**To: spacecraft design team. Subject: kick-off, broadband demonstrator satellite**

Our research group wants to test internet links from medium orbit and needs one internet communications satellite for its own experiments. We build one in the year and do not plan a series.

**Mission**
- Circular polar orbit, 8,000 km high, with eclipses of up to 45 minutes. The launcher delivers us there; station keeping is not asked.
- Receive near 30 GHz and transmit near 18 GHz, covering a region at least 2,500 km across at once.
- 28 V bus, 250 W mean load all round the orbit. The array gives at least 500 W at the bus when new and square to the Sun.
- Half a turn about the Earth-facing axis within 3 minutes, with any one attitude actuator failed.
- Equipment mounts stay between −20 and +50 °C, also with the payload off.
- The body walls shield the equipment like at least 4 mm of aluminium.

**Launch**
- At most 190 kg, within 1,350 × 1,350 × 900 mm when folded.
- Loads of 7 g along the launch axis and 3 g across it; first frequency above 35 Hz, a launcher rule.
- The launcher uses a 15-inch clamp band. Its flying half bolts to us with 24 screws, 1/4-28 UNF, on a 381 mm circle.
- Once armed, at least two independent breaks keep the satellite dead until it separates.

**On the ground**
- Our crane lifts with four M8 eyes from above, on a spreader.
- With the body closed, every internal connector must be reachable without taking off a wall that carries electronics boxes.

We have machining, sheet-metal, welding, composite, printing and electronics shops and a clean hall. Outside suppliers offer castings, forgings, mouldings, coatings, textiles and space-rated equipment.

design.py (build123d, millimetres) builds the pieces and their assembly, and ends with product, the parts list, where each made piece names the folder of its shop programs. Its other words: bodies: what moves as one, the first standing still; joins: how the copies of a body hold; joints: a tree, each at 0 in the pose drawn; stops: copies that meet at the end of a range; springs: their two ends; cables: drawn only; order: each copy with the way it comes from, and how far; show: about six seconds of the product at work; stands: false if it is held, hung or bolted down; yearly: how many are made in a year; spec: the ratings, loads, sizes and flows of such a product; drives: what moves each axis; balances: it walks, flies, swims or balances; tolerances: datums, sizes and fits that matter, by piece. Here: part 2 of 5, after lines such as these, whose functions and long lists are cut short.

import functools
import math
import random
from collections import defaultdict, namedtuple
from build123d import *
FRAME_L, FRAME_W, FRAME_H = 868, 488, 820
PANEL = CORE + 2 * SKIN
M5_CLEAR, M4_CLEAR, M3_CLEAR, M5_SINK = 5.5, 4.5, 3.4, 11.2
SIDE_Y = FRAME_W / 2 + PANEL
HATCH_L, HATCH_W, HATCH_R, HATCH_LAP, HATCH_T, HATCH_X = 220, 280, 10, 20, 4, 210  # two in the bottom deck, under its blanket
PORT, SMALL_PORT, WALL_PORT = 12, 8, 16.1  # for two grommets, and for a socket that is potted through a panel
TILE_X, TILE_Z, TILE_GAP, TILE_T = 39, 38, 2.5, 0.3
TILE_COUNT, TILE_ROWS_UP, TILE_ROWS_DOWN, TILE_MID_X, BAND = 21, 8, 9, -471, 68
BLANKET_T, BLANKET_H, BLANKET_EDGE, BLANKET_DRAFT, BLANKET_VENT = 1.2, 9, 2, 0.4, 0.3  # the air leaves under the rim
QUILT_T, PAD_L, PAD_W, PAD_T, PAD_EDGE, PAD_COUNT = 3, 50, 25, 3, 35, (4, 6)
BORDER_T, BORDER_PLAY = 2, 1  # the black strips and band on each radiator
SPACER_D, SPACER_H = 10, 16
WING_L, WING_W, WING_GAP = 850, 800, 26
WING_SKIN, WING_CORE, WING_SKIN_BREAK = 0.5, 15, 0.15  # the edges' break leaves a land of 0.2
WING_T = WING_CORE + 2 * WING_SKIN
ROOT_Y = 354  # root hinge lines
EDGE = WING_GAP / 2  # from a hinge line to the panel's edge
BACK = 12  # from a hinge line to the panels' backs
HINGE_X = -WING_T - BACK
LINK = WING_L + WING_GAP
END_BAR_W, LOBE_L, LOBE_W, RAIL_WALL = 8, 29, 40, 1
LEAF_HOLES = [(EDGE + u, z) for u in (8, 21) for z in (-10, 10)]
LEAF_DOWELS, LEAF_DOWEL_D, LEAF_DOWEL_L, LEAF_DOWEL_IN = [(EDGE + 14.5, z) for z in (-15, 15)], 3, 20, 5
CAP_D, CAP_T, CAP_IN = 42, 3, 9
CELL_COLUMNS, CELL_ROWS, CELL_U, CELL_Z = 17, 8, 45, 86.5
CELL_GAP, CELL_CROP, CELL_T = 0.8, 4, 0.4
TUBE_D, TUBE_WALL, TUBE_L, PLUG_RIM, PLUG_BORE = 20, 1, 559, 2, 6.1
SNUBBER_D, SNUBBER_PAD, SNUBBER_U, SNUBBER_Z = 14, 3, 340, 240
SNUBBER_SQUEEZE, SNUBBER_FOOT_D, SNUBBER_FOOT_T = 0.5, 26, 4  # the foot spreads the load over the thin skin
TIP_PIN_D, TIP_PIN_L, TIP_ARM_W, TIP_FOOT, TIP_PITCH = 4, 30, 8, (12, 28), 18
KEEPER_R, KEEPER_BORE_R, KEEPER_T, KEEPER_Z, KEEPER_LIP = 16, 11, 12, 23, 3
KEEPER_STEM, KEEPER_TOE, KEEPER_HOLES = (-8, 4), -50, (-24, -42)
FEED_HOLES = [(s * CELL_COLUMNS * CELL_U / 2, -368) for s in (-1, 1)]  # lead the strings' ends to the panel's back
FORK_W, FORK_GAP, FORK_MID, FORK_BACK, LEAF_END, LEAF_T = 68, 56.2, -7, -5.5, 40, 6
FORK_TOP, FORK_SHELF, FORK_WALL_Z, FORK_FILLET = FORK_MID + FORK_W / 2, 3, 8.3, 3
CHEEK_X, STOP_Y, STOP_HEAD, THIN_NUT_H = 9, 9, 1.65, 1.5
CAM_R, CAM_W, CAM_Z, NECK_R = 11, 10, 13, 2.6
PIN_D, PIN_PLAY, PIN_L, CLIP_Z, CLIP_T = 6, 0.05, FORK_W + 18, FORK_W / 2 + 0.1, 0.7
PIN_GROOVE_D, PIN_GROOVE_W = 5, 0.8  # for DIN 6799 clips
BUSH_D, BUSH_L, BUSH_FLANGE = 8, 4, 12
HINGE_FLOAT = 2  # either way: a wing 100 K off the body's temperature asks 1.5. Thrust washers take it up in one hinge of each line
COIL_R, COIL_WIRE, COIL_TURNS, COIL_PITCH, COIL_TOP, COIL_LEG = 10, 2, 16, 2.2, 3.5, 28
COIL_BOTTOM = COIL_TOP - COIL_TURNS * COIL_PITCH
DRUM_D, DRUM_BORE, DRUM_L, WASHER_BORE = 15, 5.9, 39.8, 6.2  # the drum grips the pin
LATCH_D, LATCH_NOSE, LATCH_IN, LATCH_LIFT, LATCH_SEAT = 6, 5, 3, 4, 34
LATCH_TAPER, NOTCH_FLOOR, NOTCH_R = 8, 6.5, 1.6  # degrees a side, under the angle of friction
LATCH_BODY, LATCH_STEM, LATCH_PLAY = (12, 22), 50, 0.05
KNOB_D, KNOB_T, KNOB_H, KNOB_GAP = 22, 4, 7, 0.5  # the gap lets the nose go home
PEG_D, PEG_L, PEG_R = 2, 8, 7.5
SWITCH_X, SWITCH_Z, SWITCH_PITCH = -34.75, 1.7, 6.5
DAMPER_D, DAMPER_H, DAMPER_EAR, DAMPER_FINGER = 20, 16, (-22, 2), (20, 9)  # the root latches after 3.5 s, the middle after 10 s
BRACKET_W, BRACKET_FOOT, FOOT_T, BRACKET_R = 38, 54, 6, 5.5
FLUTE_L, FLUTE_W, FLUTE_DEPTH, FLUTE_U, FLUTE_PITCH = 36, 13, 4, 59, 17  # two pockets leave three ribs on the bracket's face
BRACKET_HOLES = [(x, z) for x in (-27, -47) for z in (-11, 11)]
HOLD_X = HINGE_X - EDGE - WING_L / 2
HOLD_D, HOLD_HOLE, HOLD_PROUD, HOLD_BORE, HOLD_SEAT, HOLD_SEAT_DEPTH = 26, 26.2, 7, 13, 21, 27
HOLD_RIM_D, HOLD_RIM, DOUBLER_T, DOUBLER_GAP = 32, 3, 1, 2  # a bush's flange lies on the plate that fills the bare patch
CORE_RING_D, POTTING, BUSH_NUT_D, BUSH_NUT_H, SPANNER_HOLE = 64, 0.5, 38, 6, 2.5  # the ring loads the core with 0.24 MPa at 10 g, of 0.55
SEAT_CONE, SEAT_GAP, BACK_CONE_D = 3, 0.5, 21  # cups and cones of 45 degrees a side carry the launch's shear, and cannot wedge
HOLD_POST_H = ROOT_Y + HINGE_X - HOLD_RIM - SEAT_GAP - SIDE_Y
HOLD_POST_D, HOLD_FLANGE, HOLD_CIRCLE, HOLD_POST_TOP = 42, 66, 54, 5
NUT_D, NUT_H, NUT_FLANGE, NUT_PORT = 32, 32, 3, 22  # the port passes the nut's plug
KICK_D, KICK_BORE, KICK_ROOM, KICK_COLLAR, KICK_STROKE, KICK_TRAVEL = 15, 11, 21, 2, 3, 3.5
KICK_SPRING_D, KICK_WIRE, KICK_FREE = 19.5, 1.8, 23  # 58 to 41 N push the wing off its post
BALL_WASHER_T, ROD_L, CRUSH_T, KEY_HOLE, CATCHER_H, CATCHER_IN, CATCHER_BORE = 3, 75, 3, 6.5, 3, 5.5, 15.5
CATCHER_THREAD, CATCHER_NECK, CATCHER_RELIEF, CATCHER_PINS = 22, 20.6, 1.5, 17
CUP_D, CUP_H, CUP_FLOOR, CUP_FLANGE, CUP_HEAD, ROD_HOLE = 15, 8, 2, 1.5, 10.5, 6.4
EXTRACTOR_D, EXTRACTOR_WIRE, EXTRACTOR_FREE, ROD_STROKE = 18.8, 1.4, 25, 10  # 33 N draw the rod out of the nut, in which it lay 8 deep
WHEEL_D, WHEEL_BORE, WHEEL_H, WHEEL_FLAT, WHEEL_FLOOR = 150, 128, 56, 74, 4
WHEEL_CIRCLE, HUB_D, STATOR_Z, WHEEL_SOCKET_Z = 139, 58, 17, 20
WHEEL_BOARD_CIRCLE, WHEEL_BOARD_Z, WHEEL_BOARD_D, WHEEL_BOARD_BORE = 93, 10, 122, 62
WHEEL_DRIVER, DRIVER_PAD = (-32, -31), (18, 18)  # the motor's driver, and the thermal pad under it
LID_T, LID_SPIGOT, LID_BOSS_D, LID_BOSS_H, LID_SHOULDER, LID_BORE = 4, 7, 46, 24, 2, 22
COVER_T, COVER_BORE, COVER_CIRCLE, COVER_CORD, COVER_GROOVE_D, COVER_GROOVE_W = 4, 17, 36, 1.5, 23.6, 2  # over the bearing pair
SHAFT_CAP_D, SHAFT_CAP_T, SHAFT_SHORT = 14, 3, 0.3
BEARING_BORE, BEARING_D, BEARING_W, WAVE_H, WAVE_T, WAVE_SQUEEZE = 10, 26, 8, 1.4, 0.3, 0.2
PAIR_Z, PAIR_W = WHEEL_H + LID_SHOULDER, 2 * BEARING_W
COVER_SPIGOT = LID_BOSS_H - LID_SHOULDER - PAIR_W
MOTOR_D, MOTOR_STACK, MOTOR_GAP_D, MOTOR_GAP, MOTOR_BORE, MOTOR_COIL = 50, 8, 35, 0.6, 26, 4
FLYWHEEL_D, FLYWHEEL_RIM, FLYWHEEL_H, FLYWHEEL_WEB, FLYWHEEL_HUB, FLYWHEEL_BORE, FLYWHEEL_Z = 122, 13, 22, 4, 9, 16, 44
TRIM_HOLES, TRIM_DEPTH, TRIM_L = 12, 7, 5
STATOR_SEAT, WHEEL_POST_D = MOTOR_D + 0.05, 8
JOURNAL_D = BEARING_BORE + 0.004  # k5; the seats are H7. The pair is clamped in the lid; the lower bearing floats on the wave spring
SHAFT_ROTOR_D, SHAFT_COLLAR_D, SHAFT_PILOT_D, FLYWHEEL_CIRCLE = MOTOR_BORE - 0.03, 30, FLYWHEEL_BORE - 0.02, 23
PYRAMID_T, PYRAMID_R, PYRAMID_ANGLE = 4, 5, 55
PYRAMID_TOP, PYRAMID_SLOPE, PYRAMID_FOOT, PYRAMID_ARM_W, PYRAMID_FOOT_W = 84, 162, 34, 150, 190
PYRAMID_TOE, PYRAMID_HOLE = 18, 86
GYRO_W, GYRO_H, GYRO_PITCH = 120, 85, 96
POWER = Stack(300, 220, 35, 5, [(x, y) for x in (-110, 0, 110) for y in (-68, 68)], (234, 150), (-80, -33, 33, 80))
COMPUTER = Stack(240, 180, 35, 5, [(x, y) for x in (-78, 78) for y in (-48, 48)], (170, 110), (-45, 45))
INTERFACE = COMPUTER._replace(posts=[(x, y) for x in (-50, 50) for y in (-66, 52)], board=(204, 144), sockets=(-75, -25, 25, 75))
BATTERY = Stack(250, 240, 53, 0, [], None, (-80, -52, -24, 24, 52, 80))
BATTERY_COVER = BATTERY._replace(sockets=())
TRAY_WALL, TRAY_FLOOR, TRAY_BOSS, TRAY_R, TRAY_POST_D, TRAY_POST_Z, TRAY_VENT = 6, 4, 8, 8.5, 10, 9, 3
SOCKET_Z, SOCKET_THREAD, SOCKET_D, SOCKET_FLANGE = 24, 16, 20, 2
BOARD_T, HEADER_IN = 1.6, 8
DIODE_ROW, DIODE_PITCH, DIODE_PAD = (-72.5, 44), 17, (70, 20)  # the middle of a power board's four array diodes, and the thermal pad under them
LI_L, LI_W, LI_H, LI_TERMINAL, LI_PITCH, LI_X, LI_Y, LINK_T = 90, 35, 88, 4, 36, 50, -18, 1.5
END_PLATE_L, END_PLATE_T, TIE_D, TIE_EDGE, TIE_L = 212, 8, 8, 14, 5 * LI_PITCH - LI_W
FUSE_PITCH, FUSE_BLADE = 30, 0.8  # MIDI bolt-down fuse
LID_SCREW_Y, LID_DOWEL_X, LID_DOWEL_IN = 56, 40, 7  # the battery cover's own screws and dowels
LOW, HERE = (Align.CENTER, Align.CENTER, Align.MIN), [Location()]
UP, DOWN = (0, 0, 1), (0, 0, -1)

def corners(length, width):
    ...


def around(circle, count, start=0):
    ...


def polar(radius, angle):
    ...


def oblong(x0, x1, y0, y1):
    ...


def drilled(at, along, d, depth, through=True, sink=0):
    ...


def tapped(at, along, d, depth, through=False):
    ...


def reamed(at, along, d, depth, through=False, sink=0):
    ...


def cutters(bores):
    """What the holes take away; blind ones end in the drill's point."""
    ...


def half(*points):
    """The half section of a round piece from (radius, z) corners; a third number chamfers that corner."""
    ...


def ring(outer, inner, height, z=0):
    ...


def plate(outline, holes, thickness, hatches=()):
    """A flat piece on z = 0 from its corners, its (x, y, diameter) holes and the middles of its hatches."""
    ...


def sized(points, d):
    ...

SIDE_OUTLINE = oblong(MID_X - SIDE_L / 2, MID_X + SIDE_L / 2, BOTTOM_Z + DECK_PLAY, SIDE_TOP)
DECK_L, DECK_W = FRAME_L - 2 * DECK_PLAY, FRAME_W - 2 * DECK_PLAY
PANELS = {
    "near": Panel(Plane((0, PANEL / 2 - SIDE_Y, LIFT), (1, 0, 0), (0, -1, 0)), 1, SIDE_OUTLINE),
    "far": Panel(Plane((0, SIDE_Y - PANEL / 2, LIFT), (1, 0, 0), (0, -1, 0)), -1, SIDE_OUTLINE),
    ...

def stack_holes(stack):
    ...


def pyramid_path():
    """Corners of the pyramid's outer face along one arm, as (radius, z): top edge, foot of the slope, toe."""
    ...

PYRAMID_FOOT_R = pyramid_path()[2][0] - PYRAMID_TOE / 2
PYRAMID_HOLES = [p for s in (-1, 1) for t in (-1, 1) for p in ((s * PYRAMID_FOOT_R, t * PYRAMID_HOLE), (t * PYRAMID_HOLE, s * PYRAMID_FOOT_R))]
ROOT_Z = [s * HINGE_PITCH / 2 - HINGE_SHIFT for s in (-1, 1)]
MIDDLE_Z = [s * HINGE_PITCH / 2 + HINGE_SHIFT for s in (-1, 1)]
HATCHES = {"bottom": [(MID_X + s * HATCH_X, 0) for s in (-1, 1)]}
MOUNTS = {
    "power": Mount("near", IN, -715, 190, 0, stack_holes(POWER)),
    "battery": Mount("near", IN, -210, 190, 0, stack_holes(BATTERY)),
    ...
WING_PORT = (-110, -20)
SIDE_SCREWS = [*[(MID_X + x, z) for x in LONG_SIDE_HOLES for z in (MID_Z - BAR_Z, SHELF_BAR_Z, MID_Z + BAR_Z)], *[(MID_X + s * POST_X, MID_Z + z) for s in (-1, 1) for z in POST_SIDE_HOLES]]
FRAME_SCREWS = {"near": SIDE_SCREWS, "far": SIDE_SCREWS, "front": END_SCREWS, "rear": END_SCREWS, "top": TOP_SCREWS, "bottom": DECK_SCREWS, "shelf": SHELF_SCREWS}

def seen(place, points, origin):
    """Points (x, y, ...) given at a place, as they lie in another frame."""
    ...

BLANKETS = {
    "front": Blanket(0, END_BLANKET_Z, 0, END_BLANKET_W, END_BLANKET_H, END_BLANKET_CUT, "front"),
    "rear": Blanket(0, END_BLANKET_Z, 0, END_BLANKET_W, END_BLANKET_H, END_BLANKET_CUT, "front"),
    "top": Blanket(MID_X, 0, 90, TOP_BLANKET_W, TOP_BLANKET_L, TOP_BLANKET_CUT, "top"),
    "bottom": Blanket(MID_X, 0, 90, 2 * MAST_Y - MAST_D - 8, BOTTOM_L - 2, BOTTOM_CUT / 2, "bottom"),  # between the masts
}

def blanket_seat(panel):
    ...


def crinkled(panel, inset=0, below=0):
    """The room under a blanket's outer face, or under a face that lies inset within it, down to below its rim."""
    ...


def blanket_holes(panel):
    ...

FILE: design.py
def pad_places(panel):
    """A grid over the skin, wherever no screw head, opening or hatch is in the way."""
    size, origin, (columns, rows) = BLANKETS[panel], blanket_seat(panel), PAD_COUNT
    a, b = DECK_W / 2 - PAD_EDGE, (FRAME_H if panel in ("front", "rear") else FRAME_L) / 2 - PAD_EDGE - PAD_L / 2
    rounds = blanket_holes(panel) + seen(PANELS[panel].plane.location, sized(FRAME_SCREWS[panel], SPACER_D), origin)
    hatches = seen(PANELS[panel].plane.location, HATCHES.get(panel, []), origin)

    def free(x, y):
        clear = all(math.hypot(max(abs(x - u) - PAD_W / 2, 0), max(abs(y - v) - PAD_L / 2, 0)) > d / 2 + 2 for u, v, d in rounds)
        inside = abs(x) + abs(y) + (PAD_W + PAD_L) / 2 < (size.width + size.length) / 2 - size.cut
        return clear and inside and all(abs(x - u) > HATCH_W / 2 + 2 * HATCH_LAP or abs(y - v) > HATCH_L / 2 + HATCH_LAP + PAD_L / 2 for u, v in hatches)

    grid = [(round(a * (2 * i / (columns - 1) - 1)), round(b * (2 * j / (rows - 1) - 1))) for i in range(columns) for j in range(rows)]
    return [p for p in grid if free(*p)]


def make_blanket_pad():
    with BuildPart() as part:
        Box(PAD_W, PAD_L, PAD_T, align=LOW)
    return part.part


def blanket(panel):
    """Turned down at its rim and round each opening."""
    with BuildPart() as part:
        add(crinkled(panel))
        add(crinkled(panel, BLANKET_T, 1), mode=Mode.SUBTRACT)
    return part.part


def make_border_blanket():
    """Covers a radiator outside its tiles."""
    play = 2 * BORDER_PLAY
    with BuildPart() as part:
        add(plate(SIDE_OUTLINE, [*sized(SIDE_SCREWS, SPACER_D + BORDER_PLAY), (*WING_PORT, SOCKET_D + play)], BORDER_T))
        with BuildSketch():
            for s, rows in ((1, TILE_ROWS_UP), (-1, TILE_ROWS_DOWN)):
                with Locations((TILE_MID_X, s * (BAND + rows * TILE_Z) / 2)):
                    Rectangle(TILE_COUNT * TILE_X, rows * TILE_Z)
            with Locations(*[(0, z) for z in ROOT_Z]):
                Rectangle(2 * BRACKET_FOOT + play, BRACKET_W + play)
            with Locations((HOLD_X, 0)):
                Rectangle(HOLD_FLANGE + play, BAND + play)
            with Locations((HINGE_X + (KEEPER_STEM[1] + KEEPER_TOE) / 2, KEEPER_Z)):
                Rectangle(KEEPER_STEM[1] - KEEPER_TOE + play, KEEPER_T + play)
        extrude(amount=BORDER_T, mode=Mode.SUBTRACT)
    return part.part


def make_front_blanket():
    return blanket("front")


def make_rear_blanket():
    return blanket("rear")


def make_top_blanket():
    return blanket("top")


def make_bottom_blanket():
    return blanket("bottom")



TIP_HOLES = [((END_BAR_W - WING_L) / 2, s * TIP_PITCH / 2) for s in (-1, 1)]


def wing_holes(heights, end, pattern=LEAF_HOLES):
    return [(end * (LINK / 2 - u), z + dz) for z in heights for u, dz in pattern]


def wing_skin(lines, more=()):
    """lines: the hinges' heights, and the end at which they lie."""
    holes = [hole for line in lines for hole in (*sized(wing_holes(*line), M4_CLEAR), *sized(wing_holes(*line, LEAF_DOWELS), M3_CLEAR))]
    return plate(oblong(-WING_L / 2, WING_L / 2, -WING_W / 2, WING_W / 2), [*holes, *more, *sized(FEED_HOLES, SMALL_PORT), (0, 0, HOLD_HOLE)], WING_SKIN)


def make_inner_wing_skin():
    return wing_skin([(ROOT_Z, -1), (MIDDLE_Z, 1)])


def make_outer_wing_skin():
    return wing_skin([(MIDDLE_Z, 1)], sized(TIP_HOLES, M3_CLEAR))


def end_bar_outline():
    with BuildSketch() as outline:
        with Locations((WING_L / 2, 0)):
            Rectangle(END_BAR_W, WING_W, align=(Align.MAX, Align.CENTER))
        with Locations(*[(WING_L / 2, z) for z in MIDDLE_Z]):
            Rectangle(LOBE_L, LOBE_W, align=(Align.MAX, Align.CENTER))
        fillet(outline.vertices().group_by(Axis.X)[0], 4)
    return outline.sketch


def dowel_bore(at, along, depth, through=True):
    return reamed(at, along, LEAF_DOWEL_D, depth, through, LEAF_DOWEL_D + 0.6)


def end_bar_bores():
    return [
        *[drilled((*p, WING_CORE), DOWN, M4_CLEAR, WING_CORE) for p in wing_holes(MIDDLE_Z, 1)],
        *[tapped((-u, z, WING_CORE), DOWN, 3, WING_CORE, True) for u, z in TIP_HOLES],
    ]


def end_bar_dowels():
    return [dowel_bore((*p, WING_CORE), DOWN, WING_CORE) for p in wing_holes(MIDDLE_Z, 1, LEAF_DOWELS)]


def make_end_bar():
    """Closes a panel's end, with a lobe under each hinge; its four dowel holes keep both hinges on one line."""
    with BuildPart() as part:
        extrude(end_bar_outline(), WING_CORE)
        add(cutters(end_bar_bores() + end_bar_dowels()), mode=Mode.SUBTRACT)
    return part.part


RAIL_L = WING_L - 2 * END_BAR_W


def make_side_rail():
    with BuildPart() as part:
        with BuildSketch(Plane.YZ):
            Rectangle(WING_CORE, WING_CORE)
            Rectangle(WING_CORE - 2 * RAIL_WALL, WING_CORE - 2 * RAIL_WALL, mode=Mode.SUBTRACT)
        extrude(amount=RAIL_L / 2, both=True)
    return part.part


def make_wing_core():
    with BuildPart() as part:
        with BuildSketch():
            Rectangle(RAIL_L - 0.4, WING_W - 2 * WING_CORE - 0.4)
            Circle(CORE_RING_D / 2 + POTTING, mode=Mode.SUBTRACT)
            with Locations(*FEED_HOLES):
                Circle(SMALL_PORT / 2, mode=Mode.SUBTRACT)
            with Locations(*[(s * WING_L / 2, s * z) for s in (-1, 1) for z in MIDDLE_Z]):
                Rectangle(2 * LOBE_L + 0.4, LOBE_W + 0.4, mode=Mode.SUBTRACT)
        extrude(amount=WING_CORE)
    return part.part


def make_cell_string(count):
    """Triple-junction cells under cover glass, each with two cropped corners, joined by interconnects."""
    a, b = (CELL_U - CELL_GAP) / 2, (CELL_Z - CELL_GAP) / 2
    with BuildPart() as part:
        with BuildSketch():
            with GridLocations(CELL_U, 0, count, 1):
                Polygon((-a, -b), (a - CELL_CROP, -b), (a, CELL_CROP - b), (a, b - CELL_CROP), (a - CELL_CROP, b), (-a, b), align=None)
            Rectangle(CELL_U * (count - 1), CELL_Z / 2)
        extrude(amount=CELL_T)
    return part.part


def make_hinge_cap():
    with BuildPart() as part:
        with BuildSketch():
            Circle(CAP_D / 2)
            with Locations(*[(u - EDGE - CAP_IN, z) for u, z in LEAF_HOLES]):
                Circle(M4_CLEAR / 2, mode=Mode.SUBTRACT)
        extrude(amount=CAP_T)
    return part.part


def tip_arm_bores():
    return [reamed((0, -TIP_ARM_W / 2, TIP_ARM_W / 2), (0, 1, 0), TIP_PIN_D, TIP_ARM_W, True, TIP_PIN_D + 0.6),
            *[drilled((-LINK / 2 - u, z, TIP_ARM_W), DOWN, M3_CLEAR, TIP_ARM_W) for u, z in TIP_HOLES]]


def tip_arm_outline():
    with BuildSketch() as outline:
        with Locations((TIP_ARM_W / 2, 0)):
            RectangleRounded(EDGE + TIP_FOOT[0], TIP_ARM_W, 1, align=(Align.MAX, Align.CENTER))
        with Locations((-EDGE, 0)):
            RectangleRounded(*TIP_FOOT, 2, align=(Align.MAX, Align.CENTER))
    return outline.sketch


def make_tip_arm():
    """On the outer panel's back; with the wing folded, its pin lies beside the root line."""
    with BuildPart() as part:
        extrude(tip_arm_outline(), TIP_ARM_W)
        add(cutters(tip_arm_bores()), mode=Mode.SUBTRACT)
    return part.part


def keeper_bores():
    return [drilled((BRACKET_END, y, 0), (1, 0, 0), M5_CLEAR, FOOT_T) for y in KEEPER_HOLES]


def make_tip_keeper():
    """In a hinge's frame. The tip's pin bears on its arc with 4 N, which keeps the middle line shut until the root is 74 degrees open; at 85 the pin is free."""
    (back, front), step = KEEPER_STEM, BRACKET_END + FOOT_T
    with BuildPart() as part:
        with BuildSketch() as side:
            Circle(KEEPER_R)
            Polygon((BRACKET_END, KEEPER_TOE), (step, KEEPER_TOE), (step, back), (0, back), (0, front), (BRACKET_END, front), align=None)
            Polygon(*oblong(BRACKET_END, -KEEPER_LIP, KEEPER_TOE, front), align=None, mode=Mode.INTERSECT)
            Circle(KEEPER_BORE_R, mode=Mode.SUBTRACT)
            fillet([side.vertices().sort_by_distance((x, back, 0))[0] for x in (step, -KEEPER_R)], BRACKET_R)
            fillet(side.vertices().group_by(Axis.X)[-1], 1)
        extrude(amount=KEEPER_T / 2, both=True)
        add(cutters(keeper_bores()), mode=Mode.SUBTRACT)
    return part.part


SNUBBER_H = 2 * BACK - SNUBBER_PAD + SNUBBER_SQUEEZE


def make_snubber_post():
    with BuildPart() as part:
        revolve(half((0, 0), (SNUBBER_FOOT_D / 2, 0, 0.3), (SNUBBER_FOOT_D / 2, SNUBBER_FOOT_T), (SNUBBER_D / 2, SNUBBER_FOOT_T),
                     (SNUBBER_D / 2, SNUBBER_H, 0.3), (0, SNUBBER_H)))
    return part.part


def make_snubber_pad():
    with BuildPart() as part:
        revolve(half((0, 0), (0, -SNUBBER_PAD), (6, -SNUBBER_PAD, 0.95), (6, 0)))
    return part.part


# ---------------------------------------------------------------- Hinges

CHEEK_Z = FORK_MID + (FORK_W + FORK_GAP) / 4


def fork_bores():
    return [
        reamed((0, 0, FORK_TOP), DOWN, PIN_D, FORK_W, True, 6.8),
        tapped((CHEEK_X, STOP_Y, CHEEK_Z), (-1, 0, 0), 3, 9.5),
        tapped((*DAMPER_EAR, FORK_TOP), DOWN, 3, 5.8),
        drilled((-EDGE, COIL_R, COIL_TOP), (-1, 0, 0), COIL_WIRE + 0.3, COIL_LEG - EDGE + 1, False),
        *[tapped((-u, BACK, z), (0, -1, 0), 4, *((BACK - FORK_SHELF, True) if z < 0 else (7.1,))) for u, z in LEAF_HOLES],
        *[tapped((SWITCH_X, BACK, SWITCH_Z + s * SWITCH_PITCH / 2), (0, -1, 0), 2, BACK - FORK_SHELF, True) for s in (-1, 1)],
    ]


def fork_dowels():
    return [dowel_bore((-u, BACK, z), (0, -1, 0), LEAF_T, False) for u, z in LEAF_DOWELS]


def latch_bores():
    return [drilled((-LEAF_END, 0, CAM_Z), (1, 0, 0), 3.2, LEAF_END - LATCH_SEAT + 1), drilled((-LEAF_END, 0, CAM_Z + PEG_R), (1, 0, 0), PEG_D + 0.3, PEG_L - KNOB_T + 1, False)]


def make_hinge_fork():
    """The fixed leaf: two cheeks for the pin, a guide for the latch, a shelf for the switch."""
    with BuildPart() as part:
        with BuildSketch(Plane.XZ.offset(-BACK)):
            with Locations((-LEAF_END, FORK_MID)):
                Rectangle(LEAF_END + CHEEK_X, FORK_W, align=(Align.MIN, Align.CENTER))
            with Locations((-EDGE, FORK_MID)):
                RectangleRounded(LEAF_END, FORK_GAP, FORK_FILLET, align=(Align.MIN, Align.CENTER), mode=Mode.SUBTRACT)
        extrude(amount=BACK - FORK_BACK)
        with BuildSketch(Plane.XZ.offset(-FORK_SHELF)):
            Polygon(*oblong(-LEAF_END, 0, FORK_MID - FORK_GAP / 2, FORK_WALL_Z), align=None)
        extrude(amount=FORK_SHELF - FORK_BACK, mode=Mode.SUBTRACT)
        with BuildSketch(Plane.YZ.offset(-LATCH_SEAT)):
            with Locations((0, CAM_Z)):
                Circle(LATCH_D / 2)
        extrude(amount=LATCH_SEAT, mode=Mode.SUBTRACT)
        add(cutters(fork_bores() + fork_dowels() + latch_bores()), mode=Mode.SUBTRACT)
    return part.part


def tongue_pivot():
    return reamed((0, 0, CAM_Z + CAM_W / 2), DOWN, BUSH_D, CAM_W, True, 9)


def tongue_bores():
    return [
        drilled((EDGE, COIL_R, COIL_BOTTOM), (1, 0, 0), COIL_WIRE + 0.3, COIL_LEG - EDGE + 1, False),
        drilled((*DAMPER_FINGER, FORK_TOP), DOWN, 3.1, 6, False),
        *[tapped((u, BACK, z), (0, -1, 0), 4, LEAF_T, True) for u, z in LEAF_HOLES],
    ]


def tongue_dowels():
    return [dowel_bore((u, BACK, z), (0, -1, 0), LEAF_T) for u, z in LEAF_DOWELS]


def nose_radius(reach):
    """Of the latch's nose, and half the width of its notch, so far from the hinge line."""
    return LATCH_NOSE / 2 + (reach - CAM_R) * math.tan(math.radians(LATCH_TAPER))


def latch_notch():
    with BuildSketch() as notch:
        Polygon(*[(-reach, s * nose_radius(reach)) for reach, s in ((NOTCH_FLOOR, -1), (NOTCH_FLOOR, 1), (CAM_R + 1, 1), (CAM_R + 1, -1))], align=None)
        fillet(notch.vertices().group_by(Axis.X)[-1], NOTCH_R)
    return notch.sketch


def make_hinge_tongue():
    """The moving leaf; its round nose is the cam on which the latch rides until it wedges into the notch. That runs right across, so that the leaf may float."""
    tangent = polar(CAM_R, math.degrees(math.atan2(BACK, EDGE) + math.acos(CAM_R / math.hypot(BACK, EDGE))))
    with BuildPart() as part:
        with BuildSketch(Plane.XY.offset(CAM_Z - CAM_W / 2)) as nose:
            Circle(CAM_R)
            Polygon((0, BACK - LEAF_T), (LEAF_END, BACK - LEAF_T), (LEAF_END, BACK), (EDGE, BACK), tangent, align=None)
            fillet(nose.vertices().sort_by_distance((CAM_R, BACK - LEAF_T, 0))[0], NECK_R)
            add(latch_notch(), mode=Mode.SUBTRACT)
        extrude(amount=CAM_W)
        with Locations((EDGE, BACK, FORK_MID)):
            Box(LEAF_END - EDGE, LEAF_T, FORK_W, align=(Align.MIN, Align.MAX, Align.CENTER))
        add(cutters([tongue_pivot(), *tongue_bores(), *tongue_dowels()]), mode=Mode.SUBTRACT)
    return part.part


def make_hinge_pin():
    """Hardened: the wing latches with 10 N m a hinge, which bends it by 380 MPa. Its ends centre a damper or the tube."""
    r, end = (PIN_D - PIN_PLAY) / 2, PIN_L / 2
    with BuildPart() as part:
        revolve(half((0, -end), (r, -end, 0.4), (r, end, 0.4), (0, end)))
        for z in (CLIP_Z, -CLIP_Z - PIN_GROOVE_W):
            add(ring(PIN_D, PIN_GROOVE_D, PIN_GROOVE_W, z), mode=Mode.SUBTRACT)
    return part.part


def make_flanged_bush():
    with BuildPart() as part:
        revolve(half((PIN_D / 2, 1 - BUSH_L), (BUSH_D / 2, 1 - BUSH_L, 0.3), (BUSH_D / 2, 0), (BUSH_FLANGE / 2, 0), (BUSH_FLANGE / 2, 1), (PIN_D / 2, 1)))
    return part.part


def make_thrust_washer():
    return ring(BUSH_FLANGE, WASHER_BORE, HINGE_FLOAT)


def make_spring_drum():
    with BuildPart() as part:
        revolve(half((DRUM_BORE / 2, 0), (DRUM_D / 2, 0, 0.5), (DRUM_D / 2, DRUM_L, 0.5), (DRUM_BORE / 2, DRUM_L)))
    return part.part


def hinge_spring():
    with BuildPart() as part:
        add(ring(2 * COIL_R + COIL_WIRE + 0.02, 2 * COIL_R - COIL_WIRE - 0.02, COIL_TOP - COIL_BOTTOM + COIL_WIRE + 0.02, COIL_BOTTOM - COIL_WIRE / 2 - 0.01))
        for z, length in ((COIL_TOP, -COIL_LEG), (COIL_BOTTOM, COIL_LEG)):
            with BuildSketch(Plane.YZ):
                with Locations((COIL_R, z)):
                    Circle(COIL_WIRE / 2)
            extrude(amount=length)
    return part.part


def make_root_spring():
    return hinge_spring()


def make_middle_spring():
    return hinge_spring()


def make_latch_pin():
    """Along z from the hinge line: tapered nose, body, the step that ends its lift, and an M3 stem."""
    tip, step, body = CAM_R - LATCH_IN, LATCH_SEAT - LATCH_LIFT, (LATCH_D - LATCH_PLAY) / 2
    with BuildPart() as part:
        revolve(half((0, tip), (nose_radius(tip), tip, 0.3), (nose_radius(LATCH_BODY[0]), LATCH_BODY[0]), (body, LATCH_BODY[0]), (body, LATCH_BODY[1]), (2, LATCH_BODY[1]),
                     (2, step), (1.5, step), (1.5, LATCH_STEM, 0.4), (0, LATCH_STEM)))
    return part.part


def knob_bores():
    return [reamed((PEG_R, 0, 0), UP, PEG_D, KNOB_T, True)]


def make_latch_knob():
    """Pulled and given a quarter turn, it rests on its peg and holds the latch out."""
    with BuildPart() as part:
        revolve(half((1.5, 0), (KNOB_D / 2, 0, 0.3), (KNOB_D / 2, KNOB_T, 0.3), (4.5, KNOB_T), (4.5, KNOB_H, 0.5), (1.5, KNOB_H)))
        add(cutters(knob_bores()), mode=Mode.SUBTRACT)
    return part.part


LATCH_SPRING_D, LATCH_SPRING_WIRE, LATCH_SPRING_L = 5.5, 0.5, LATCH_SEAT - LATCH_BODY[1]


def make_latch_spring():
    return ring(LATCH_SPRING_D, LATCH_SPRING_D - 2 * LATCH_SPRING_WIRE, LATCH_SPRING_L)


def make_switch_case():
    with BuildPart() as part:
        with BuildSketch():
            with Locations((0, 1.75)):
                Rectangle(12.8, 6.5)
            with GridLocations(SWITCH_PITCH, 0, 2, 1):
                Circle(1.05, mode=Mode.SUBTRACT)
        extrude(amount=5.8)
        with Locations(*[(x, -3.25, 2.9) for x in (-5.08, 0, 5.08)]):
            Box(0.5, 3.5, 1.2)
        with BuildSketch(Plane.XZ.offset(-5)):
            with Locations((-1.5, 2.9)):
                Circle(0.8)
        extrude(amount=1.85, mode=Mode.SUBTRACT)
    return part.part


def make_switch_plunger():
    """Pressed in by the latch's knob."""
    with BuildPart() as part:
        with BuildSketch(Plane.XZ.offset(-LEAF_END - KNOB_GAP - SWITCH_X)):
            with Locations((-1.5, 2.9)):
                Circle(0.8)
        extrude(amount=2.1 + KNOB_GAP)
    return part.part


def make_damper_case():
    with BuildPart() as part:
        with BuildSketch():
            SlotCenterPoint([v / 2 for v in DAMPER_EAR], DAMPER_EAR, 8)
            with Locations(DAMPER_EAR):
                Circle(M3_CLEAR / 2, mode=Mode.SUBTRACT)
        extrude(amount=3)
        Cylinder(DAMPER_D / 2, DAMPER_H, align=LOW)
        Cylinder(6.5, 3, align=LOW, mode=Mode.SUBTRACT)
        Cylinder(PIN_D / 2 + 0.02, (PIN_L - FORK_W) / 2 + 1, align=LOW, mode=Mode.SUBTRACT)
    return part.part


def make_damper_arm():
    with BuildPart() as part:
        with BuildSketch(Plane.XY.offset(DAMPER_H + 1)):
            SlotCenterPoint([v / 2 for v in DAMPER_FINGER], DAMPER_FINGER, 5)
        extrude(amount=2.5)
        with Locations((0, 0, DAMPER_H)):
            Cylinder(3, 3.5, align=LOW)
        with Locations((*DAMPER_FINGER, 0.5)):
            Cylinder(2.4, DAMPER_H + 2, align=LOW)
            Cylinder(1.5, 5.5, align=(Align.CENTER, Align.CENTER, Align.MAX))
    return part.part


BRACKET_END = SIDE_Y - ROOT_Y


def bracket_bores():
    return [
        *[drilled((-u, BACK + WING_T, z), (0, -1, 0), M4_CLEAR, WING_T) for u, z in LEAF_HOLES],
        *[drilled((BRACKET_END, x - HINGE_X, z), (1, 0, 0), M5_CLEAR, FOOT_T) for x, z in BRACKET_HOLES],
    ]


def bracket_dowels():
    return [dowel_bore((-u, BACK + WING_T, z), (0, -1, 0), WING_T) for u, z in LEAF_DOWELS]


def make_root_bracket():
    """Stands on the radiator and takes a fork where a panel would."""
    front, heel, step = BACK + WING_T, BACK + WING_T - BRACKET_FOOT, BRACKET_END + FOOT_T
    with BuildPart() as part:
        with BuildSketch() as side:
            Polygon((BRACKET_END, heel), (step, heel), (step, BACK), (-EDGE, BACK), (-EDGE, front), (BRACKET_END, front), align=None)
            fillet(side.vertices().sort_by_distance((step, BACK, 0))[0], BRACKET_R)
            fillet(side.vertices().sort_by_distance((-EDGE, front, 0))[0], 3)
        extrude(amount=BRACKET_W / 2, both=True)
        with BuildSketch(Plane.XZ.offset(-front)):
            with Locations(*[(-FLUTE_U, s * FLUTE_PITCH / 2) for s in (-1, 1)]):
                RectangleRounded(FLUTE_L, FLUTE_W, 4)
        extrude(amount=FLUTE_DEPTH, mode=Mode.SUBTRACT)
        add(cutters(bracket_bores() + bracket_dowels()), mode=Mode.SUBTRACT)
    return part.part


def make_hinge_tube():
    return ring(TUBE_D, TUBE_D - 2 * TUBE_WALL, TUBE_L, -TUBE_L / 2)


def make_tube_plug():
    r, bore = TUBE_D / 2 - TUBE_WALL - 0.05, PLUG_BORE / 2
    with BuildPart() as part:
        revolve(half((bore, -10), (r, -10, 0.5), (r, 0), (TUBE_D / 2, 0), (TUBE_D / 2, PLUG_RIM, 0.3), (bore, PLUG_RIM)))
    return part.part

# ---------------------------------------------------------------- Hold-down

def make_hold_down_bush():
    """In the inner panel; z = 0 is the cell face. Flange and nut clamp the panel; folded, its cone sits in the outer panel's bush under the rod's preload."""
    r, rim, floor, cone, screw = HOLD_D / 2, HOLD_RIM_D / 2, HOLD_PROUD - HOLD_SEAT_DEPTH, BACK_CONE_D / 2, CATCHER_THREAD / 2
    with BuildPart() as part:
        revolve(half((screw, HOLD_PROUD), (r, HOLD_PROUD, 0.3), (r, HOLD_RIM), (rim, HOLD_RIM, 0.5), (rim, DOUBLER_T), (r, DOUBLER_T), (r, HINGE_X + SEAT_GAP, 0.7),
                     (cone + SEAT_GAP, HINGE_X + SEAT_GAP), (cone - SEAT_CONE, HINGE_X - SEAT_CONE), (HOLD_BORE / 2, HINGE_X - SEAT_CONE),
                     (HOLD_BORE / 2, floor), (HOLD_SEAT / 2, floor), (HOLD_SEAT / 2, 0), (screw, 0)))
    return part.part


def make_cone_bush():
    """In the outer panel. Stainless under a dry film, between two hard-anodised seats, so that neither joint cold-welds."""
    r, rim, cup, depth = HOLD_D / 2, HOLD_RIM_D / 2, BACK_CONE_D / 2, SEAT_CONE + SEAT_GAP
    with BuildPart() as part:
        revolve(half((HOLD_BORE / 2, HOLD_RIM + SEAT_CONE), (r - SEAT_CONE, HOLD_RIM + SEAT_CONE), (r, HOLD_RIM), (rim, HOLD_RIM, 0.5), (rim, DOUBLER_T), (r, DOUBLER_T),
                     (r, HINGE_X, 0.7), (cup, HINGE_X), (cup - depth, HINGE_X + depth), (HOLD_BORE / 2, HINGE_X + depth)))
    return part.part


def bush_nut_bores():
    return [drilled((*p, BUSH_NUT_H), DOWN, SPANNER_HOLE, BUSH_NUT_H) for p in around((BUSH_NUT_D + HOLD_D) / 2, 2)]


def make_bush_nut():
    """For a pin spanner."""
    with BuildPart() as part:
        revolve(half((HOLD_D / 2, 0), (BUSH_NUT_D / 2, 0), (BUSH_NUT_D / 2, BUSH_NUT_H, 0.5), (HOLD_D / 2, BUSH_NUT_H)))
        add(cutters(bush_nut_bores()), mode=Mode.SUBTRACT)
    return part.part


def make_core_ring():
    """Bonded to both skins and potted in the core."""
    return ring(CORE_RING_D, HOLD_HOLE, WING_CORE)


def make_doubler():
    return rounded_plate(CELL_U - DOUBLER_GAP, 2 * CELL_Z - DOUBLER_GAP, 1, [(0, 0)], HOLD_HOLE, DOUBLER_T)


CUP_Z = BALL_WASHER_T + ROD_STROKE  # above the seat's floor, with the rod drawn back
EXTRACTOR_L = CUP_Z + CUP_H - CUP_FLANGE
CRUSH_Z = CUP_Z + CUP_H - HOLD_SEAT_DEPTH  # from the bush's face


def catcher_bores():
    return [drilled((*p, CATCHER_H), DOWN, SPANNER_HOLE, CATCHER_H, False) for p in around(CATCHER_PINS, 2)]


def make_rod_catcher():
    """Keeps the freed rod in the panel; the key that preloads the rod passes through it. After a test a pin spanner takes it out, for a new pad."""
    screw, neck, recess, ceiling = CATCHER_THREAD / 2, CATCHER_NECK / 2, CATCHER_BORE / 2, CRUSH_Z + CRUSH_T
    with BuildPart() as part:
        revolve(half((KEY_HOLE / 2, ceiling), (recess, ceiling), (recess, -CATCHER_IN), (screw, -CATCHER_IN, 0.6), (screw, -CATCHER_RELIEF), (neck, -CATCHER_RELIEF), (neck, 0),
                     (HOLD_D / 2, 0), (HOLD_D / 2, CATCHER_H, 1.5), (KEY_HOLE / 2, CATCHER_H)))
        add(cutters(catcher_bores()), mode=Mode.SUBTRACT)
    return part.part


def make_rod_cup():
    """Lies under the rod's head; the extractor spring pushes on its flange."""
    r, rim = CUP_D / 2, HOLD_SEAT / 2 - 0.3
    with BuildPart() as part:
        revolve(half((ROD_HOLE / 2, 0), (r, 0, 0.5), (r, CUP_H - CUP_FLANGE), (rim, CUP_H - CUP_FLANGE), (rim, CUP_H, 0.3), (CUP_HEAD / 2, CUP_H),
                     (CUP_HEAD / 2, CUP_FLOOR), (ROD_HOLE / 2, CUP_FLOOR)))
    return part.part


def make_extractor_spring():
    return ring(EXTRACTOR_D, EXTRACTOR_D - 2 * EXTRACTOR_WIRE, EXTRACTOR_L)


def make_ball_washer():
    return ring(CUP_D, ROD_HOLE, BALL_WASHER_T)


def make_crush_pad():
    return ring(CUP_D, KEY_HOLE, CRUSH_T)


def hold_post_bores():
    return [drilled((*p, NUT_FLANGE), UP, M5_CLEAR, FOOT_T) for p in MOUNTS["near hold"].holes]


NUT_ROOM, KICK_STOP = NUT_H + 0.5, HOLD_POST_H - HOLD_POST_TOP
KICK_SPRING_L = KICK_STOP - KICK_COLLAR - NUT_H


def make_hold_down_post():
    """z = 0 is the radiator. It stands on the release nut's flange, holds the kick sleeve captive, and ends in a cup."""
    r, foot, cup, floor, guide = HOLD_POST_D / 2, NUT_FLANGE + FOOT_T, HOLD_D / 2 - SEAT_GAP, HOLD_POST_H - SEAT_CONE, KICK_D / 2 + 0.25
    with BuildPart() as part:
        revolve(half((NUT_D / 2 + 0.1, NUT_FLANGE, 0.5), (HOLD_FLANGE / 2, NUT_FLANGE, 0.5), (HOLD_FLANGE / 2, foot), (r, foot), (r, HOLD_POST_H, 3), (cup, HOLD_POST_H),
                     (cup - SEAT_CONE, floor), (guide, floor), (guide, KICK_STOP), (KICK_ROOM / 2, KICK_STOP), (KICK_ROOM / 2, NUT_ROOM), (NUT_D / 2 + 0.1, NUT_ROOM)))
        add(cutters(hold_post_bores()), mode=Mode.SUBTRACT)
    return part.part


def make_kick_sleeve():
    """The outer panel's bush presses it in; the rod passes through."""
    collar, low, nose = KICK_ROOM / 2 - 0.25, KICK_STOP - KICK_COLLAR, HOLD_POST_H + SEAT_GAP - SEAT_CONE + KICK_STROKE
    with BuildPart() as part:
        revolve(half((KICK_BORE / 2, NUT_H + KICK_TRAVEL), (KICK_D / 2, NUT_H + KICK_TRAVEL, 0.3), (KICK_D / 2, low), (collar, low), (collar, KICK_STOP, 0.3),
                     (KICK_D / 2, KICK_STOP), (KICK_D / 2, nose, 0.3), (KICK_BORE / 2, nose)))
    return part.part


def make_kick_spring():
    return ring(KICK_SPRING_D, KICK_SPRING_D - 2 * KICK_WIRE, KICK_SPRING_L)


NUT_SOCKET = Pos(0, 0, -PANEL) * Rot(180, 0, 0)


def make_release_nut():
    """After release, its segments spread. The post's screws hold its flange; its socket stands on a stem, which reaches through the radiator."""
    with BuildPart() as part:
        revolve(half((0, 0), (HOLD_FLANGE / 2, 0), (HOLD_FLANGE / 2, NUT_FLANGE), (NUT_D / 2, NUT_FLANGE), (NUT_D / 2, NUT_H, 1), (5, NUT_H), (5, NUT_H / 2), (0, NUT_H / 2)))
        add(cutters([drilled((*p, 0), UP, M5_CLEAR, NUT_FLANGE) for p in MOUNTS["near hold"].holes]), mode=Mode.SUBTRACT)
        with Locations(NUT_SOCKET):
            add(ring(SOCKET_THREAD, 0, PANEL + SOCKET_FLANGE, -PANEL))
            add(ring(BARREL_D, 0, BARREL_H, SOCKET_FLANGE))
    return part.part


# ---------------------------------------------------------------- Reaction wheels

WHEEL_FEET, LID_SCREWS, WHEEL_POSTS = around(WHEEL_CIRCLE, 3, 30), around(WHEEL_CIRCLE, 6), around(WHEEL_BOARD_CIRCLE, 3, 30)
FLYWHEEL_SCREWS, COVER_SCREWS = around(FLYWHEEL_CIRCLE, 4, 45), around(COVER_CIRCLE, 4, 45)
SEAL_CORD, SEAL_GROOVE_D, SEAL_GROOVE_W, SEAL_Z = 2, 124.8, 2.65, -3.5


def wheel_top_bores():
    return [*[tapped((*p, WHEEL_H), DOWN, 4, 9.5) for p in LID_SCREWS], *[tapped((*p, WHEEL_BOARD_Z), DOWN, 3, 5.3) for p in WHEEL_POSTS]]


def wheel_foot_bores():
    return [tapped((*p, 0), UP, 5, 13.5) for p in WHEEL_FEET]


def wheel_socket_bore():
    return tapped((0, WHEEL_FLAT, WHEEL_SOCKET_Z), (0, -1, 0), SOCKET_THREAD, WHEEL_FLAT - WHEEL_BORE / 2 + 1, True)


def make_wheel_base():
    stator_top, lower = STATOR_Z + MOTOR_STACK, WHEEL_FLOOR + BEARING_W
    with BuildPart() as part:
        revolve(half((0, 0), (WHEEL_D / 2, 0), (WHEEL_D / 2, WHEEL_H), (WHEEL_BORE / 2, WHEEL_H, 1), (WHEEL_BORE / 2, WHEEL_FLOOR), (HUB_D / 2, WHEEL_FLOOR),
                     (HUB_D / 2, stator_top), (STATOR_SEAT / 2, stator_top), (STATOR_SEAT / 2, STATOR_Z), (MOTOR_D / 2 - 1, STATOR_Z), (MOTOR_D / 2 - 1, lower),
                     (BEARING_D / 2, lower), (BEARING_D / 2, WHEEL_FLOOR - WAVE_H), (0, WHEEL_FLOOR - WAVE_H)))
        split(bisect_by=Plane.XZ.offset(-WHEEL_FLAT))
        with Locations(*WHEEL_POSTS):
            Cylinder(WHEEL_POST_D / 2, WHEEL_BOARD_Z, align=LOW)
        add(cutters([*wheel_top_bores(), *wheel_foot_bores(), wheel_socket_bore()]), mode=Mode.SUBTRACT)
    return part.part


def wheel_lid_bores():
    """Two of the screws, run into the tapped holes, jack the lid off its seal."""
    return [*[drilled((*p, LID_T), DOWN, M4_CLEAR, LID_T) for p in LID_SCREWS], *[tapped((*p, LID_T), DOWN, 4, LID_T, True) for p in around(WHEEL_CIRCLE, 2, 90)],
            *[tapped((*p, LID_BOSS_H), DOWN, 3, 8) for p in COVER_SCREWS]]


def make_wheel_lid():
    spigot = WHEEL_BORE / 2 - 0.025
    with BuildPart() as part:
        revolve(half((BEARING_D / 2, LID_SHOULDER), (LID_BORE / 2, LID_SHOULDER), (LID_BORE / 2, 0), (spigot - 5, 0), (spigot - 5, -LID_SPIGOT), (spigot, -LID_SPIGOT, 0.5), (spigot, 0),
                     (WHEEL_D / 2, 0), (WHEEL_D / 2, LID_T, 0.5), (LID_BOSS_D / 2, LID_T), (LID_BOSS_D / 2, LID_BOSS_H, 0.5), (BEARING_D / 2, LID_BOSS_H, 0.8)))
        add(ring(WHEEL_BORE, SEAL_GROOVE_D, SEAL_GROOVE_W, SEAL_Z - SEAL_GROOVE_W / 2), mode=Mode.SUBTRACT)
        add(cutters(wheel_lid_bores()), mode=Mode.SUBTRACT)
    return part.part


def bearing_cover_bores():
    return [drilled((*p, COVER_T), DOWN, M3_CLEAR, COVER_T) for p in COVER_SCREWS]


def make_bearing_cover():
    """Its spigot is faced to the measured pair, to nip the outer rings by 0.02."""
    spigot = BEARING_D / 2 - 0.025
    with BuildPart() as part:
        revolve(half((0, 1), (COVER_BORE / 2, 1), (COVER_BORE / 2, 0.5 - COVER_SPIGOT), (LID_BORE / 2, 0.5 - COVER_SPIGOT), (LID_BORE / 2, -COVER_SPIGOT), (spigot, -COVER_SPIGOT, 0.3),
                     (spigot, 0), (LID_BOSS_D / 2, 0), (LID_BOSS_D / 2, COVER_T, 0.5), (0, COVER_T)))
        add(ring(BEARING_D, COVER_GROOVE_D, COVER_GROOVE_W, -(COVER_SPIGOT + COVER_GROOVE_W) / 2), mode=Mode.SUBTRACT)
        add(cutters(bearing_cover_bores()), mode=Mode.SUBTRACT)
    return part.part


def make_cover_seal():
    with BuildPart() as part:
        Torus((COVER_GROOVE_D + COVER_CORD) / 2 - 0.3, COVER_CORD / 2)
    return part.part


def make_shaft_cap():
    """Clamps the pair's inner rings together, which sets their ground-in preload."""
    return ring(SHAFT_CAP_D, M5_CLEAR, SHAFT_CAP_T)


SHAFT_END = PAIR_Z + PAIR_W - SHAFT_SHORT


def shaft_bores():
    return [*[tapped((*p, FLYWHEEL_Z), DOWN, 3, 8.5) for p in FLYWHEEL_SCREWS], tapped((0, 0, SHAFT_END), DOWN, 5, 10.5)]


def make_wheel_shaft():
    """The clamped pair holds the 1.24 kg rotor both ways. Its 130 N of preload last to 368 N, which less the wave spring's 40 is 27 g; launch peaks at 20."""
    journal, shoulder, rotor, pilot_r, end = JOURNAL_D / 2, 6.5, SHAFT_ROTOR_D / 2, SHAFT_PILOT_D / 2, SHAFT_END
    lower, collar, hub = WHEEL_FLOOR + BEARING_W, STATOR_Z + MOTOR_STACK + 2, FLYWHEEL_Z + FLYWHEEL_HUB
    with BuildPart() as part:
        revolve(half((0, WHEEL_FLOOR), (journal, WHEEL_FLOOR, 0.5), (journal, lower), (shoulder, lower), (shoulder, lower + 2), (rotor, lower + 2, 0.5), (rotor, collar),
                     (SHAFT_COLLAR_D / 2, collar), (SHAFT_COLLAR_D / 2, FLYWHEEL_Z, 0.5), (pilot_r, FLYWHEEL_Z), (pilot_r, hub + 0.5, 0.5), (shoulder, hub + 0.5), (shoulder, PAIR_Z), (journal, PAIR_Z),
                     (journal, end, 0.5), (0, end)))
        add(cutters(shaft_bores()), mode=Mode.SUBTRACT)
    return part.part


TRIM_PLACES = around(FLYWHEEL_D - FLYWHEEL_RIM, TRIM_HOLES)
TRIM_FACES = {UP: FLYWHEEL_WEB, DOWN: FLYWHEEL_WEB - FLYWHEEL_H}


def flywheel_bores():
    trim = [tapped((*p, z), (0, 0, -way[2]), 3, TRIM_DEPTH) for way, z in TRIM_FACES.items() for p in TRIM_PLACES]
    return [*[drilled((*p, FLYWHEEL_HUB), DOWN, M3_CLEAR, FLYWHEEL_HUB) for p in FLYWHEEL_SCREWS], *trim]


def make_flywheel():
    """1.4 N m s at 5000 rpm. The finished rotor is balanced on its bearings to G1, 2.4 g mm, by set screws in both faces of the rim, filed to weight."""
    r, hub, skirt = FLYWHEEL_D / 2, SHAFT_COLLAR_D / 2, FLYWHEEL_WEB - FLYWHEEL_H
    with BuildPart() as part:
        revolve(half((FLYWHEEL_BORE / 2, 0, 0.6), (r - FLYWHEEL_RIM, 0), (r - FLYWHEEL_RIM, skirt, 0.5), (r, skirt, 0.5), (r, FLYWHEEL_WEB, 0.5), (hub, FLYWHEEL_WEB),
                     (hub, FLYWHEEL_HUB, 0.5), (FLYWHEEL_BORE / 2, FLYWHEEL_HUB)))
        add(cutters(flywheel_bores()), mode=Mode.SUBTRACT)
    return part.part


def make_motor_stator():
    coil_in, coil_out = MOTOR_GAP_D / 2 + 1.3, MOTOR_D / 2 - 1.6
    with BuildPart() as part:
        revolve(half((coil_in, -MOTOR_COIL, 1.2), (coil_out, -MOTOR_COIL, 1.2), (coil_out, MOTOR_STACK + MOTOR_COIL, 1.2), (coil_in, MOTOR_STACK + MOTOR_COIL, 1.2)))
        add(ring(MOTOR_D, MOTOR_GAP_D, MOTOR_STACK))
        with Locations((0, 0, MOTOR_STACK / 2)):
            with PolarLocations(MOTOR_GAP_D / 2, 18):
                Box(2.4, 1.2, MOTOR_STACK, mode=Mode.SUBTRACT)  # slot mouths
        add(ring(2 * coil_out, MOTOR_GAP_D + 0.8, 1.2, MOTOR_STACK + MOTOR_COIL))  # Hall sensor board
    return part.part


def make_motor_rotor():
    with BuildPart() as part:
        add(ring(MOTOR_GAP_D - 2 * MOTOR_GAP, MOTOR_BORE, MOTOR_STACK + 4, -2))
        with Locations((0, 0, MOTOR_STACK / 2)):
            with PolarLocations(MOTOR_GAP_D / 2 - MOTOR_GAP, 20):
                Box(4.2, 0.5, MOTOR_STACK + 4, mode=Mode.SUBTRACT)  # between the magnets
    return part.part


def make_bearing_inner():
    with BuildPart() as part:
        revolve(half((BEARING_BORE / 2, 0, 0.3), (7.55, 0), (7.55, 3), (7.15, 3), (7.15, 5), (7.55, 5), (7.55, BEARING_W), (BEARING_BORE / 2, BEARING_W, 0.3)))
    return part.part


def make_bearing_outer():
    with BuildPart() as part:
        revolve(half((10.45, 0), (BEARING_D / 2, 0, 0.3), (BEARING_D / 2, BEARING_W, 0.3), (10.45, BEARING_W), (10.45, BEARING_W - 0.3), (7.6, BEARING_W - 0.3),
                     (7.6, 4.98), (7.17, 4.98), (7.17, 3.02), (7.6, 3.02), (7.6, 0.3), (10.45, 0.3)))
    return part.part


def make_pair(single):
    """Two rings, back to back."""
    with BuildPart() as part:
        with Locations((0, 0, 0), (0, 0, BEARING_W)):
            add(single)
    return part.part


def make_wave_spring():
    """Only keeps the lower bearing's balls rolling: 24 to 56 N over the sizes' scatter."""
    def crest(radius, wave=(WAVE_H + WAVE_SQUEEZE - WAVE_T) / 2):
        return Edge.make_spline([(*polar(radius, a), wave + wave * math.cos(math.radians(4 * a))) for a in range(0, 360, 9)], periodic=True)

    with BuildPart() as part:
        extrude(Face.make_surface_from_curves(crest(10.5), crest(12.4)), amount=WAVE_T, dir=UP)
    return part.part


def make_lid_seal():
    with BuildPart() as part:
        Torus((SEAL_GROOVE_D + SEAL_CORD) / 2 - 0.2, SEAL_CORD / 2)
    return part.part


def make_wheel_board():
    with BuildPart() as part:
        with BuildSketch():
            Circle(WHEEL_BOARD_D / 2)
            Circle(WHEEL_BOARD_BORE / 2, mode=Mode.SUBTRACT)
            with Locations(*WHEEL_POSTS):
                Circle(1.6, mode=Mode.SUBTRACT)
        extrude(amount=BOARD_T)
    return part.part


def make_driver_thermal_pad():
    """Squeezed by 1 between board and base; it leads the driver's heat into the housing."""
    with BuildPart() as part:
        Box(*DRIVER_PAD, WHEEL_BOARD_Z - WHEEL_FLOOR, align=LOW)
    return part.part


WHEEL_TURN = 45  # each wheel's socket points up toward a corner of the pyramid


def wheel_seat(k):
    (r0, z0), (r1, z1), _ = pyramid_path()
    return Rot(0, 0, 90 * k) * Pos((r0 + r1) / 2, 0, (z0 + z1) / 2) * Rot(0, PYRAMID_ANGLE, 0) * Rot(0, 0, WHEEL_TURN)


def pyramid_wheel_bores():
    return [drilled(tuple(point(wheel_seat(k), *p)), tuple(heading(wheel_seat(k), DOWN)), M5_CLEAR, PYRAMID_T + 1) for k in range(4) for p in WHEEL_FEET]


def make_wheel_pyramid():
    """One cross of sheet: a flat top for the gyro, four slopes for the wheels, four feet."""
    (r0, z0), (r1, z1), (r2, _) = pyramid_path()
    shift = PYRAMID_T * math.tan(math.radians(PYRAMID_ANGLE / 2))
    bends = {(r0, z0): PYRAMID_R + PYRAMID_T, (r0 - shift, z0 - PYRAMID_T): PYRAMID_R, (r1, z1): PYRAMID_R, (r1 - shift, 0): PYRAMID_R + PYRAMID_T}
    with BuildPart(mode=Mode.PRIVATE) as arm:
        with BuildSketch(Plane.XZ) as side:
            Polygon((0, z0 - PYRAMID_T), (r0 - shift, z0 - PYRAMID_T), (r1 - shift, 0), (r2, 0), (r2, z1), (r1, z1), (r0, z0), (0, z0), align=None)
            for corner, radius in bends.items():
                fillet(side.vertices().sort_by_distance((*corner, 0))[0], radius)
        extrude(amount=PYRAMID_ARM_W / 2, both=True)
        with Locations((PYRAMID_FOOT_R, 0)):
            Box(PYRAMID_TOE, PYRAMID_FOOT_W, PYRAMID_T, align=LOW)
    with BuildPart() as part:
        with PolarLocations(0, 4):
            add(arm.part)
        add(cutters([*pyramid_wheel_bores(), *[drilled((*p, 0), UP, M5_CLEAR, PYRAMID_T + 1) for p in PYRAMID_HOLES],
                     *[drilled((*p, z0), DOWN, M5_CLEAR, PYRAMID_T + 1) for p in corners(GYRO_PITCH, GYRO_PITCH)]]), mode=Mode.SUBTRACT)
    return part.part


# ---------------------------------------------------------------- Power unit, computer and battery

def tray_top_bores(stack):
    return [*[drilled((*p, stack.height), DOWN, M5_CLEAR, stack.height) for p in stack_holes(stack)], *[tapped((*p, TRAY_POST_Z), DOWN, 3, 5.3) for p in stack.posts]]


def tray_socket_bores(stack):
    return [tapped((x, stack.width / 2, SOCKET_Z), (0, -1, 0), SOCKET_THREAD, TRAY_WALL, True) for x in stack.sockets]


END_PLATE_Y = [LI_Y + s * (TIE_L + END_PLATE_T) / 2 for s in (-1, 1)]
END_PLATE_FEET = [(s * LI_X, y) for s in (-1, 1) for y in END_PLATE_Y]
TIE_HOLES = [(x, z) for x in (-2 * LI_X, 0, 2 * LI_X) for z in (TIE_EDGE, LI_H - TIE_EDGE)]
CLOSING_SCREWS = corners(BATTERY.length - 2 * TRAY_BOSS, 2 * LID_SCREW_Y)
CLOSING_DOWELS = [(s * LID_DOWEL_X, TRAY_BOSS - BATTERY.width / 2) for s in (-1, 1)]


def closing_bores(stack):
    if stack not in (BATTERY, BATTERY_COVER):
        return []
    screws = [tapped((*p, stack.height), DOWN, 5, 14) if stack == BATTERY else drilled((*p, stack.height), DOWN, M5_CLEAR, stack.height) for p in CLOSING_SCREWS]
    return [*screws, *[reamed((*p, stack.height), DOWN, 4, LID_DOWEL_IN, sink=4.8) if stack == BATTERY else drilled((*p, stack.height), DOWN, 4.2, LID_DOWEL_IN, False, 5)
                       for p in CLOSING_DOWELS]]


def tray_pocket(stack, play=0):
    with BuildSketch() as pocket:
        Rectangle(stack.length - 2 * (TRAY_WALL + play), stack.width - 2 * (TRAY_WALL + play))
        with Locations(*stack_holes(stack), *[bore.at[:2] for bore in closing_bores(stack)]):
            Circle(TRAY_BOSS + play, mode=Mode.SUBTRACT)
        fillet([v for v in pocket.vertices() if min(stack.length / 2 - abs(v.X), stack.width / 2 - abs(v.Y)) < TRAY_WALL + play + 0.01], TRAY_R - play)
    return pocket.sketch


def tray_bores(stack):
    vent = drilled((stack.length / 4, -stack.width / 2, SOCKET_Z), (0, 1, 0), TRAY_VENT, TRAY_WALL)
    feet = [drilled((*p, 0), UP, M4_CLEAR, TRAY_FLOOR) for p in END_PLATE_FEET if stack == BATTERY]
    return [*tray_top_bores(stack), *tray_socket_bores(stack), vent, *feet, *closing_bores(stack)]


def tray(stack):
    with BuildPart() as part:
        with BuildSketch():
            RectangleRounded(stack.length, stack.width, TRAY_BOSS)
        extrude(amount=stack.height)
        extrude(Pos(0, 0, TRAY_FLOOR) * tray_pocket(stack), stack.height, mode=Mode.SUBTRACT)
        if stack.posts:
            with Locations(*stack.posts):
                Cylinder(TRAY_POST_D / 2, TRAY_POST_Z, align=LOW)
        add(cutters(tray_bores(stack)), mode=Mode.SUBTRACT)
    return part.part


def make_power_tray():
    return tray(POWER)


def make_computer_tray():
    return tray(COMPUTER)


def make_interface_tray():
    return tray(INTERFACE)


def make_battery_tray():
    """Bare, and on insulating feet: 7 W keep the cells 45 K above the radiator."""
    return tray(BATTERY)


def make_battery_cover():
    return tray(BATTERY_COVER)


def rounded_plate(length, width, radius, holes, d, thickness):
    with BuildPart() as part:
        with BuildSketch():
            RectangleRounded(length, width, radius)
            with Locations(*holes):
                Circle(d / 2, mode=Mode.SUBTRACT)
        extrude(amount=thickness)
    return part.part


def make_power_lid():
    return rounded_plate(POWER.length, POWER.width, TRAY_BOSS, stack_holes(POWER), M5_CLEAR, POWER.lid)


def make_computer_lid():
    return rounded_plate(COMPUTER.length, COMPUTER.width, TRAY_BOSS, stack_holes(COMPUTER), M5_CLEAR, COMPUTER.lid)


BOARD_R = 3


def make_power_board():
    return rounded_plate(*POWER.board, BOARD_R, POWER.posts, 3.2, BOARD_T)


def make_diode_thermal_pad():
    """Squeezed by 1 between board and tray; it leads the array diodes' heat into the floor."""
    with BuildPart() as part:
        Box(*DIODE_PAD, TRAY_POST_Z - TRAY_FLOOR, align=LOW)
    return part.part


def make_computer_board():
    return rounded_plate(*COMPUTER.board, BOARD_R, COMPUTER.posts, 3.2, BOARD_T)


def make_interface_board():
    return rounded_plate(*INTERFACE.board, BOARD_R, INTERFACE.posts, 3.2, BOARD_T)


LI_POLE = LI_X - FUSE_PITCH / 2


def make_battery_cell():
    with BuildPart() as part:
        with BuildSketch():
            RectangleRounded(LI_L, LI_W, 3)
        extrude(amount=LI_H)
        with GridLocations(2 * LI_POLE, 0, 2, 1):
            Cylinder(6, LI_H + LI_TERMINAL, align=LOW)
        add(cutters([drilled((s * LI_POLE, 0, LI_H + LI_TERMINAL), DOWN, 4, 9) for s in (-1, 1)]), mode=Mode.SUBTRACT)
    return part.part


def end_plate_outline():
    with BuildSketch() as outline:
        RectangleRounded(END_PLATE_L, LI_H, 4, align=(Align.CENTER, Align.MIN))
    return outline.sketch
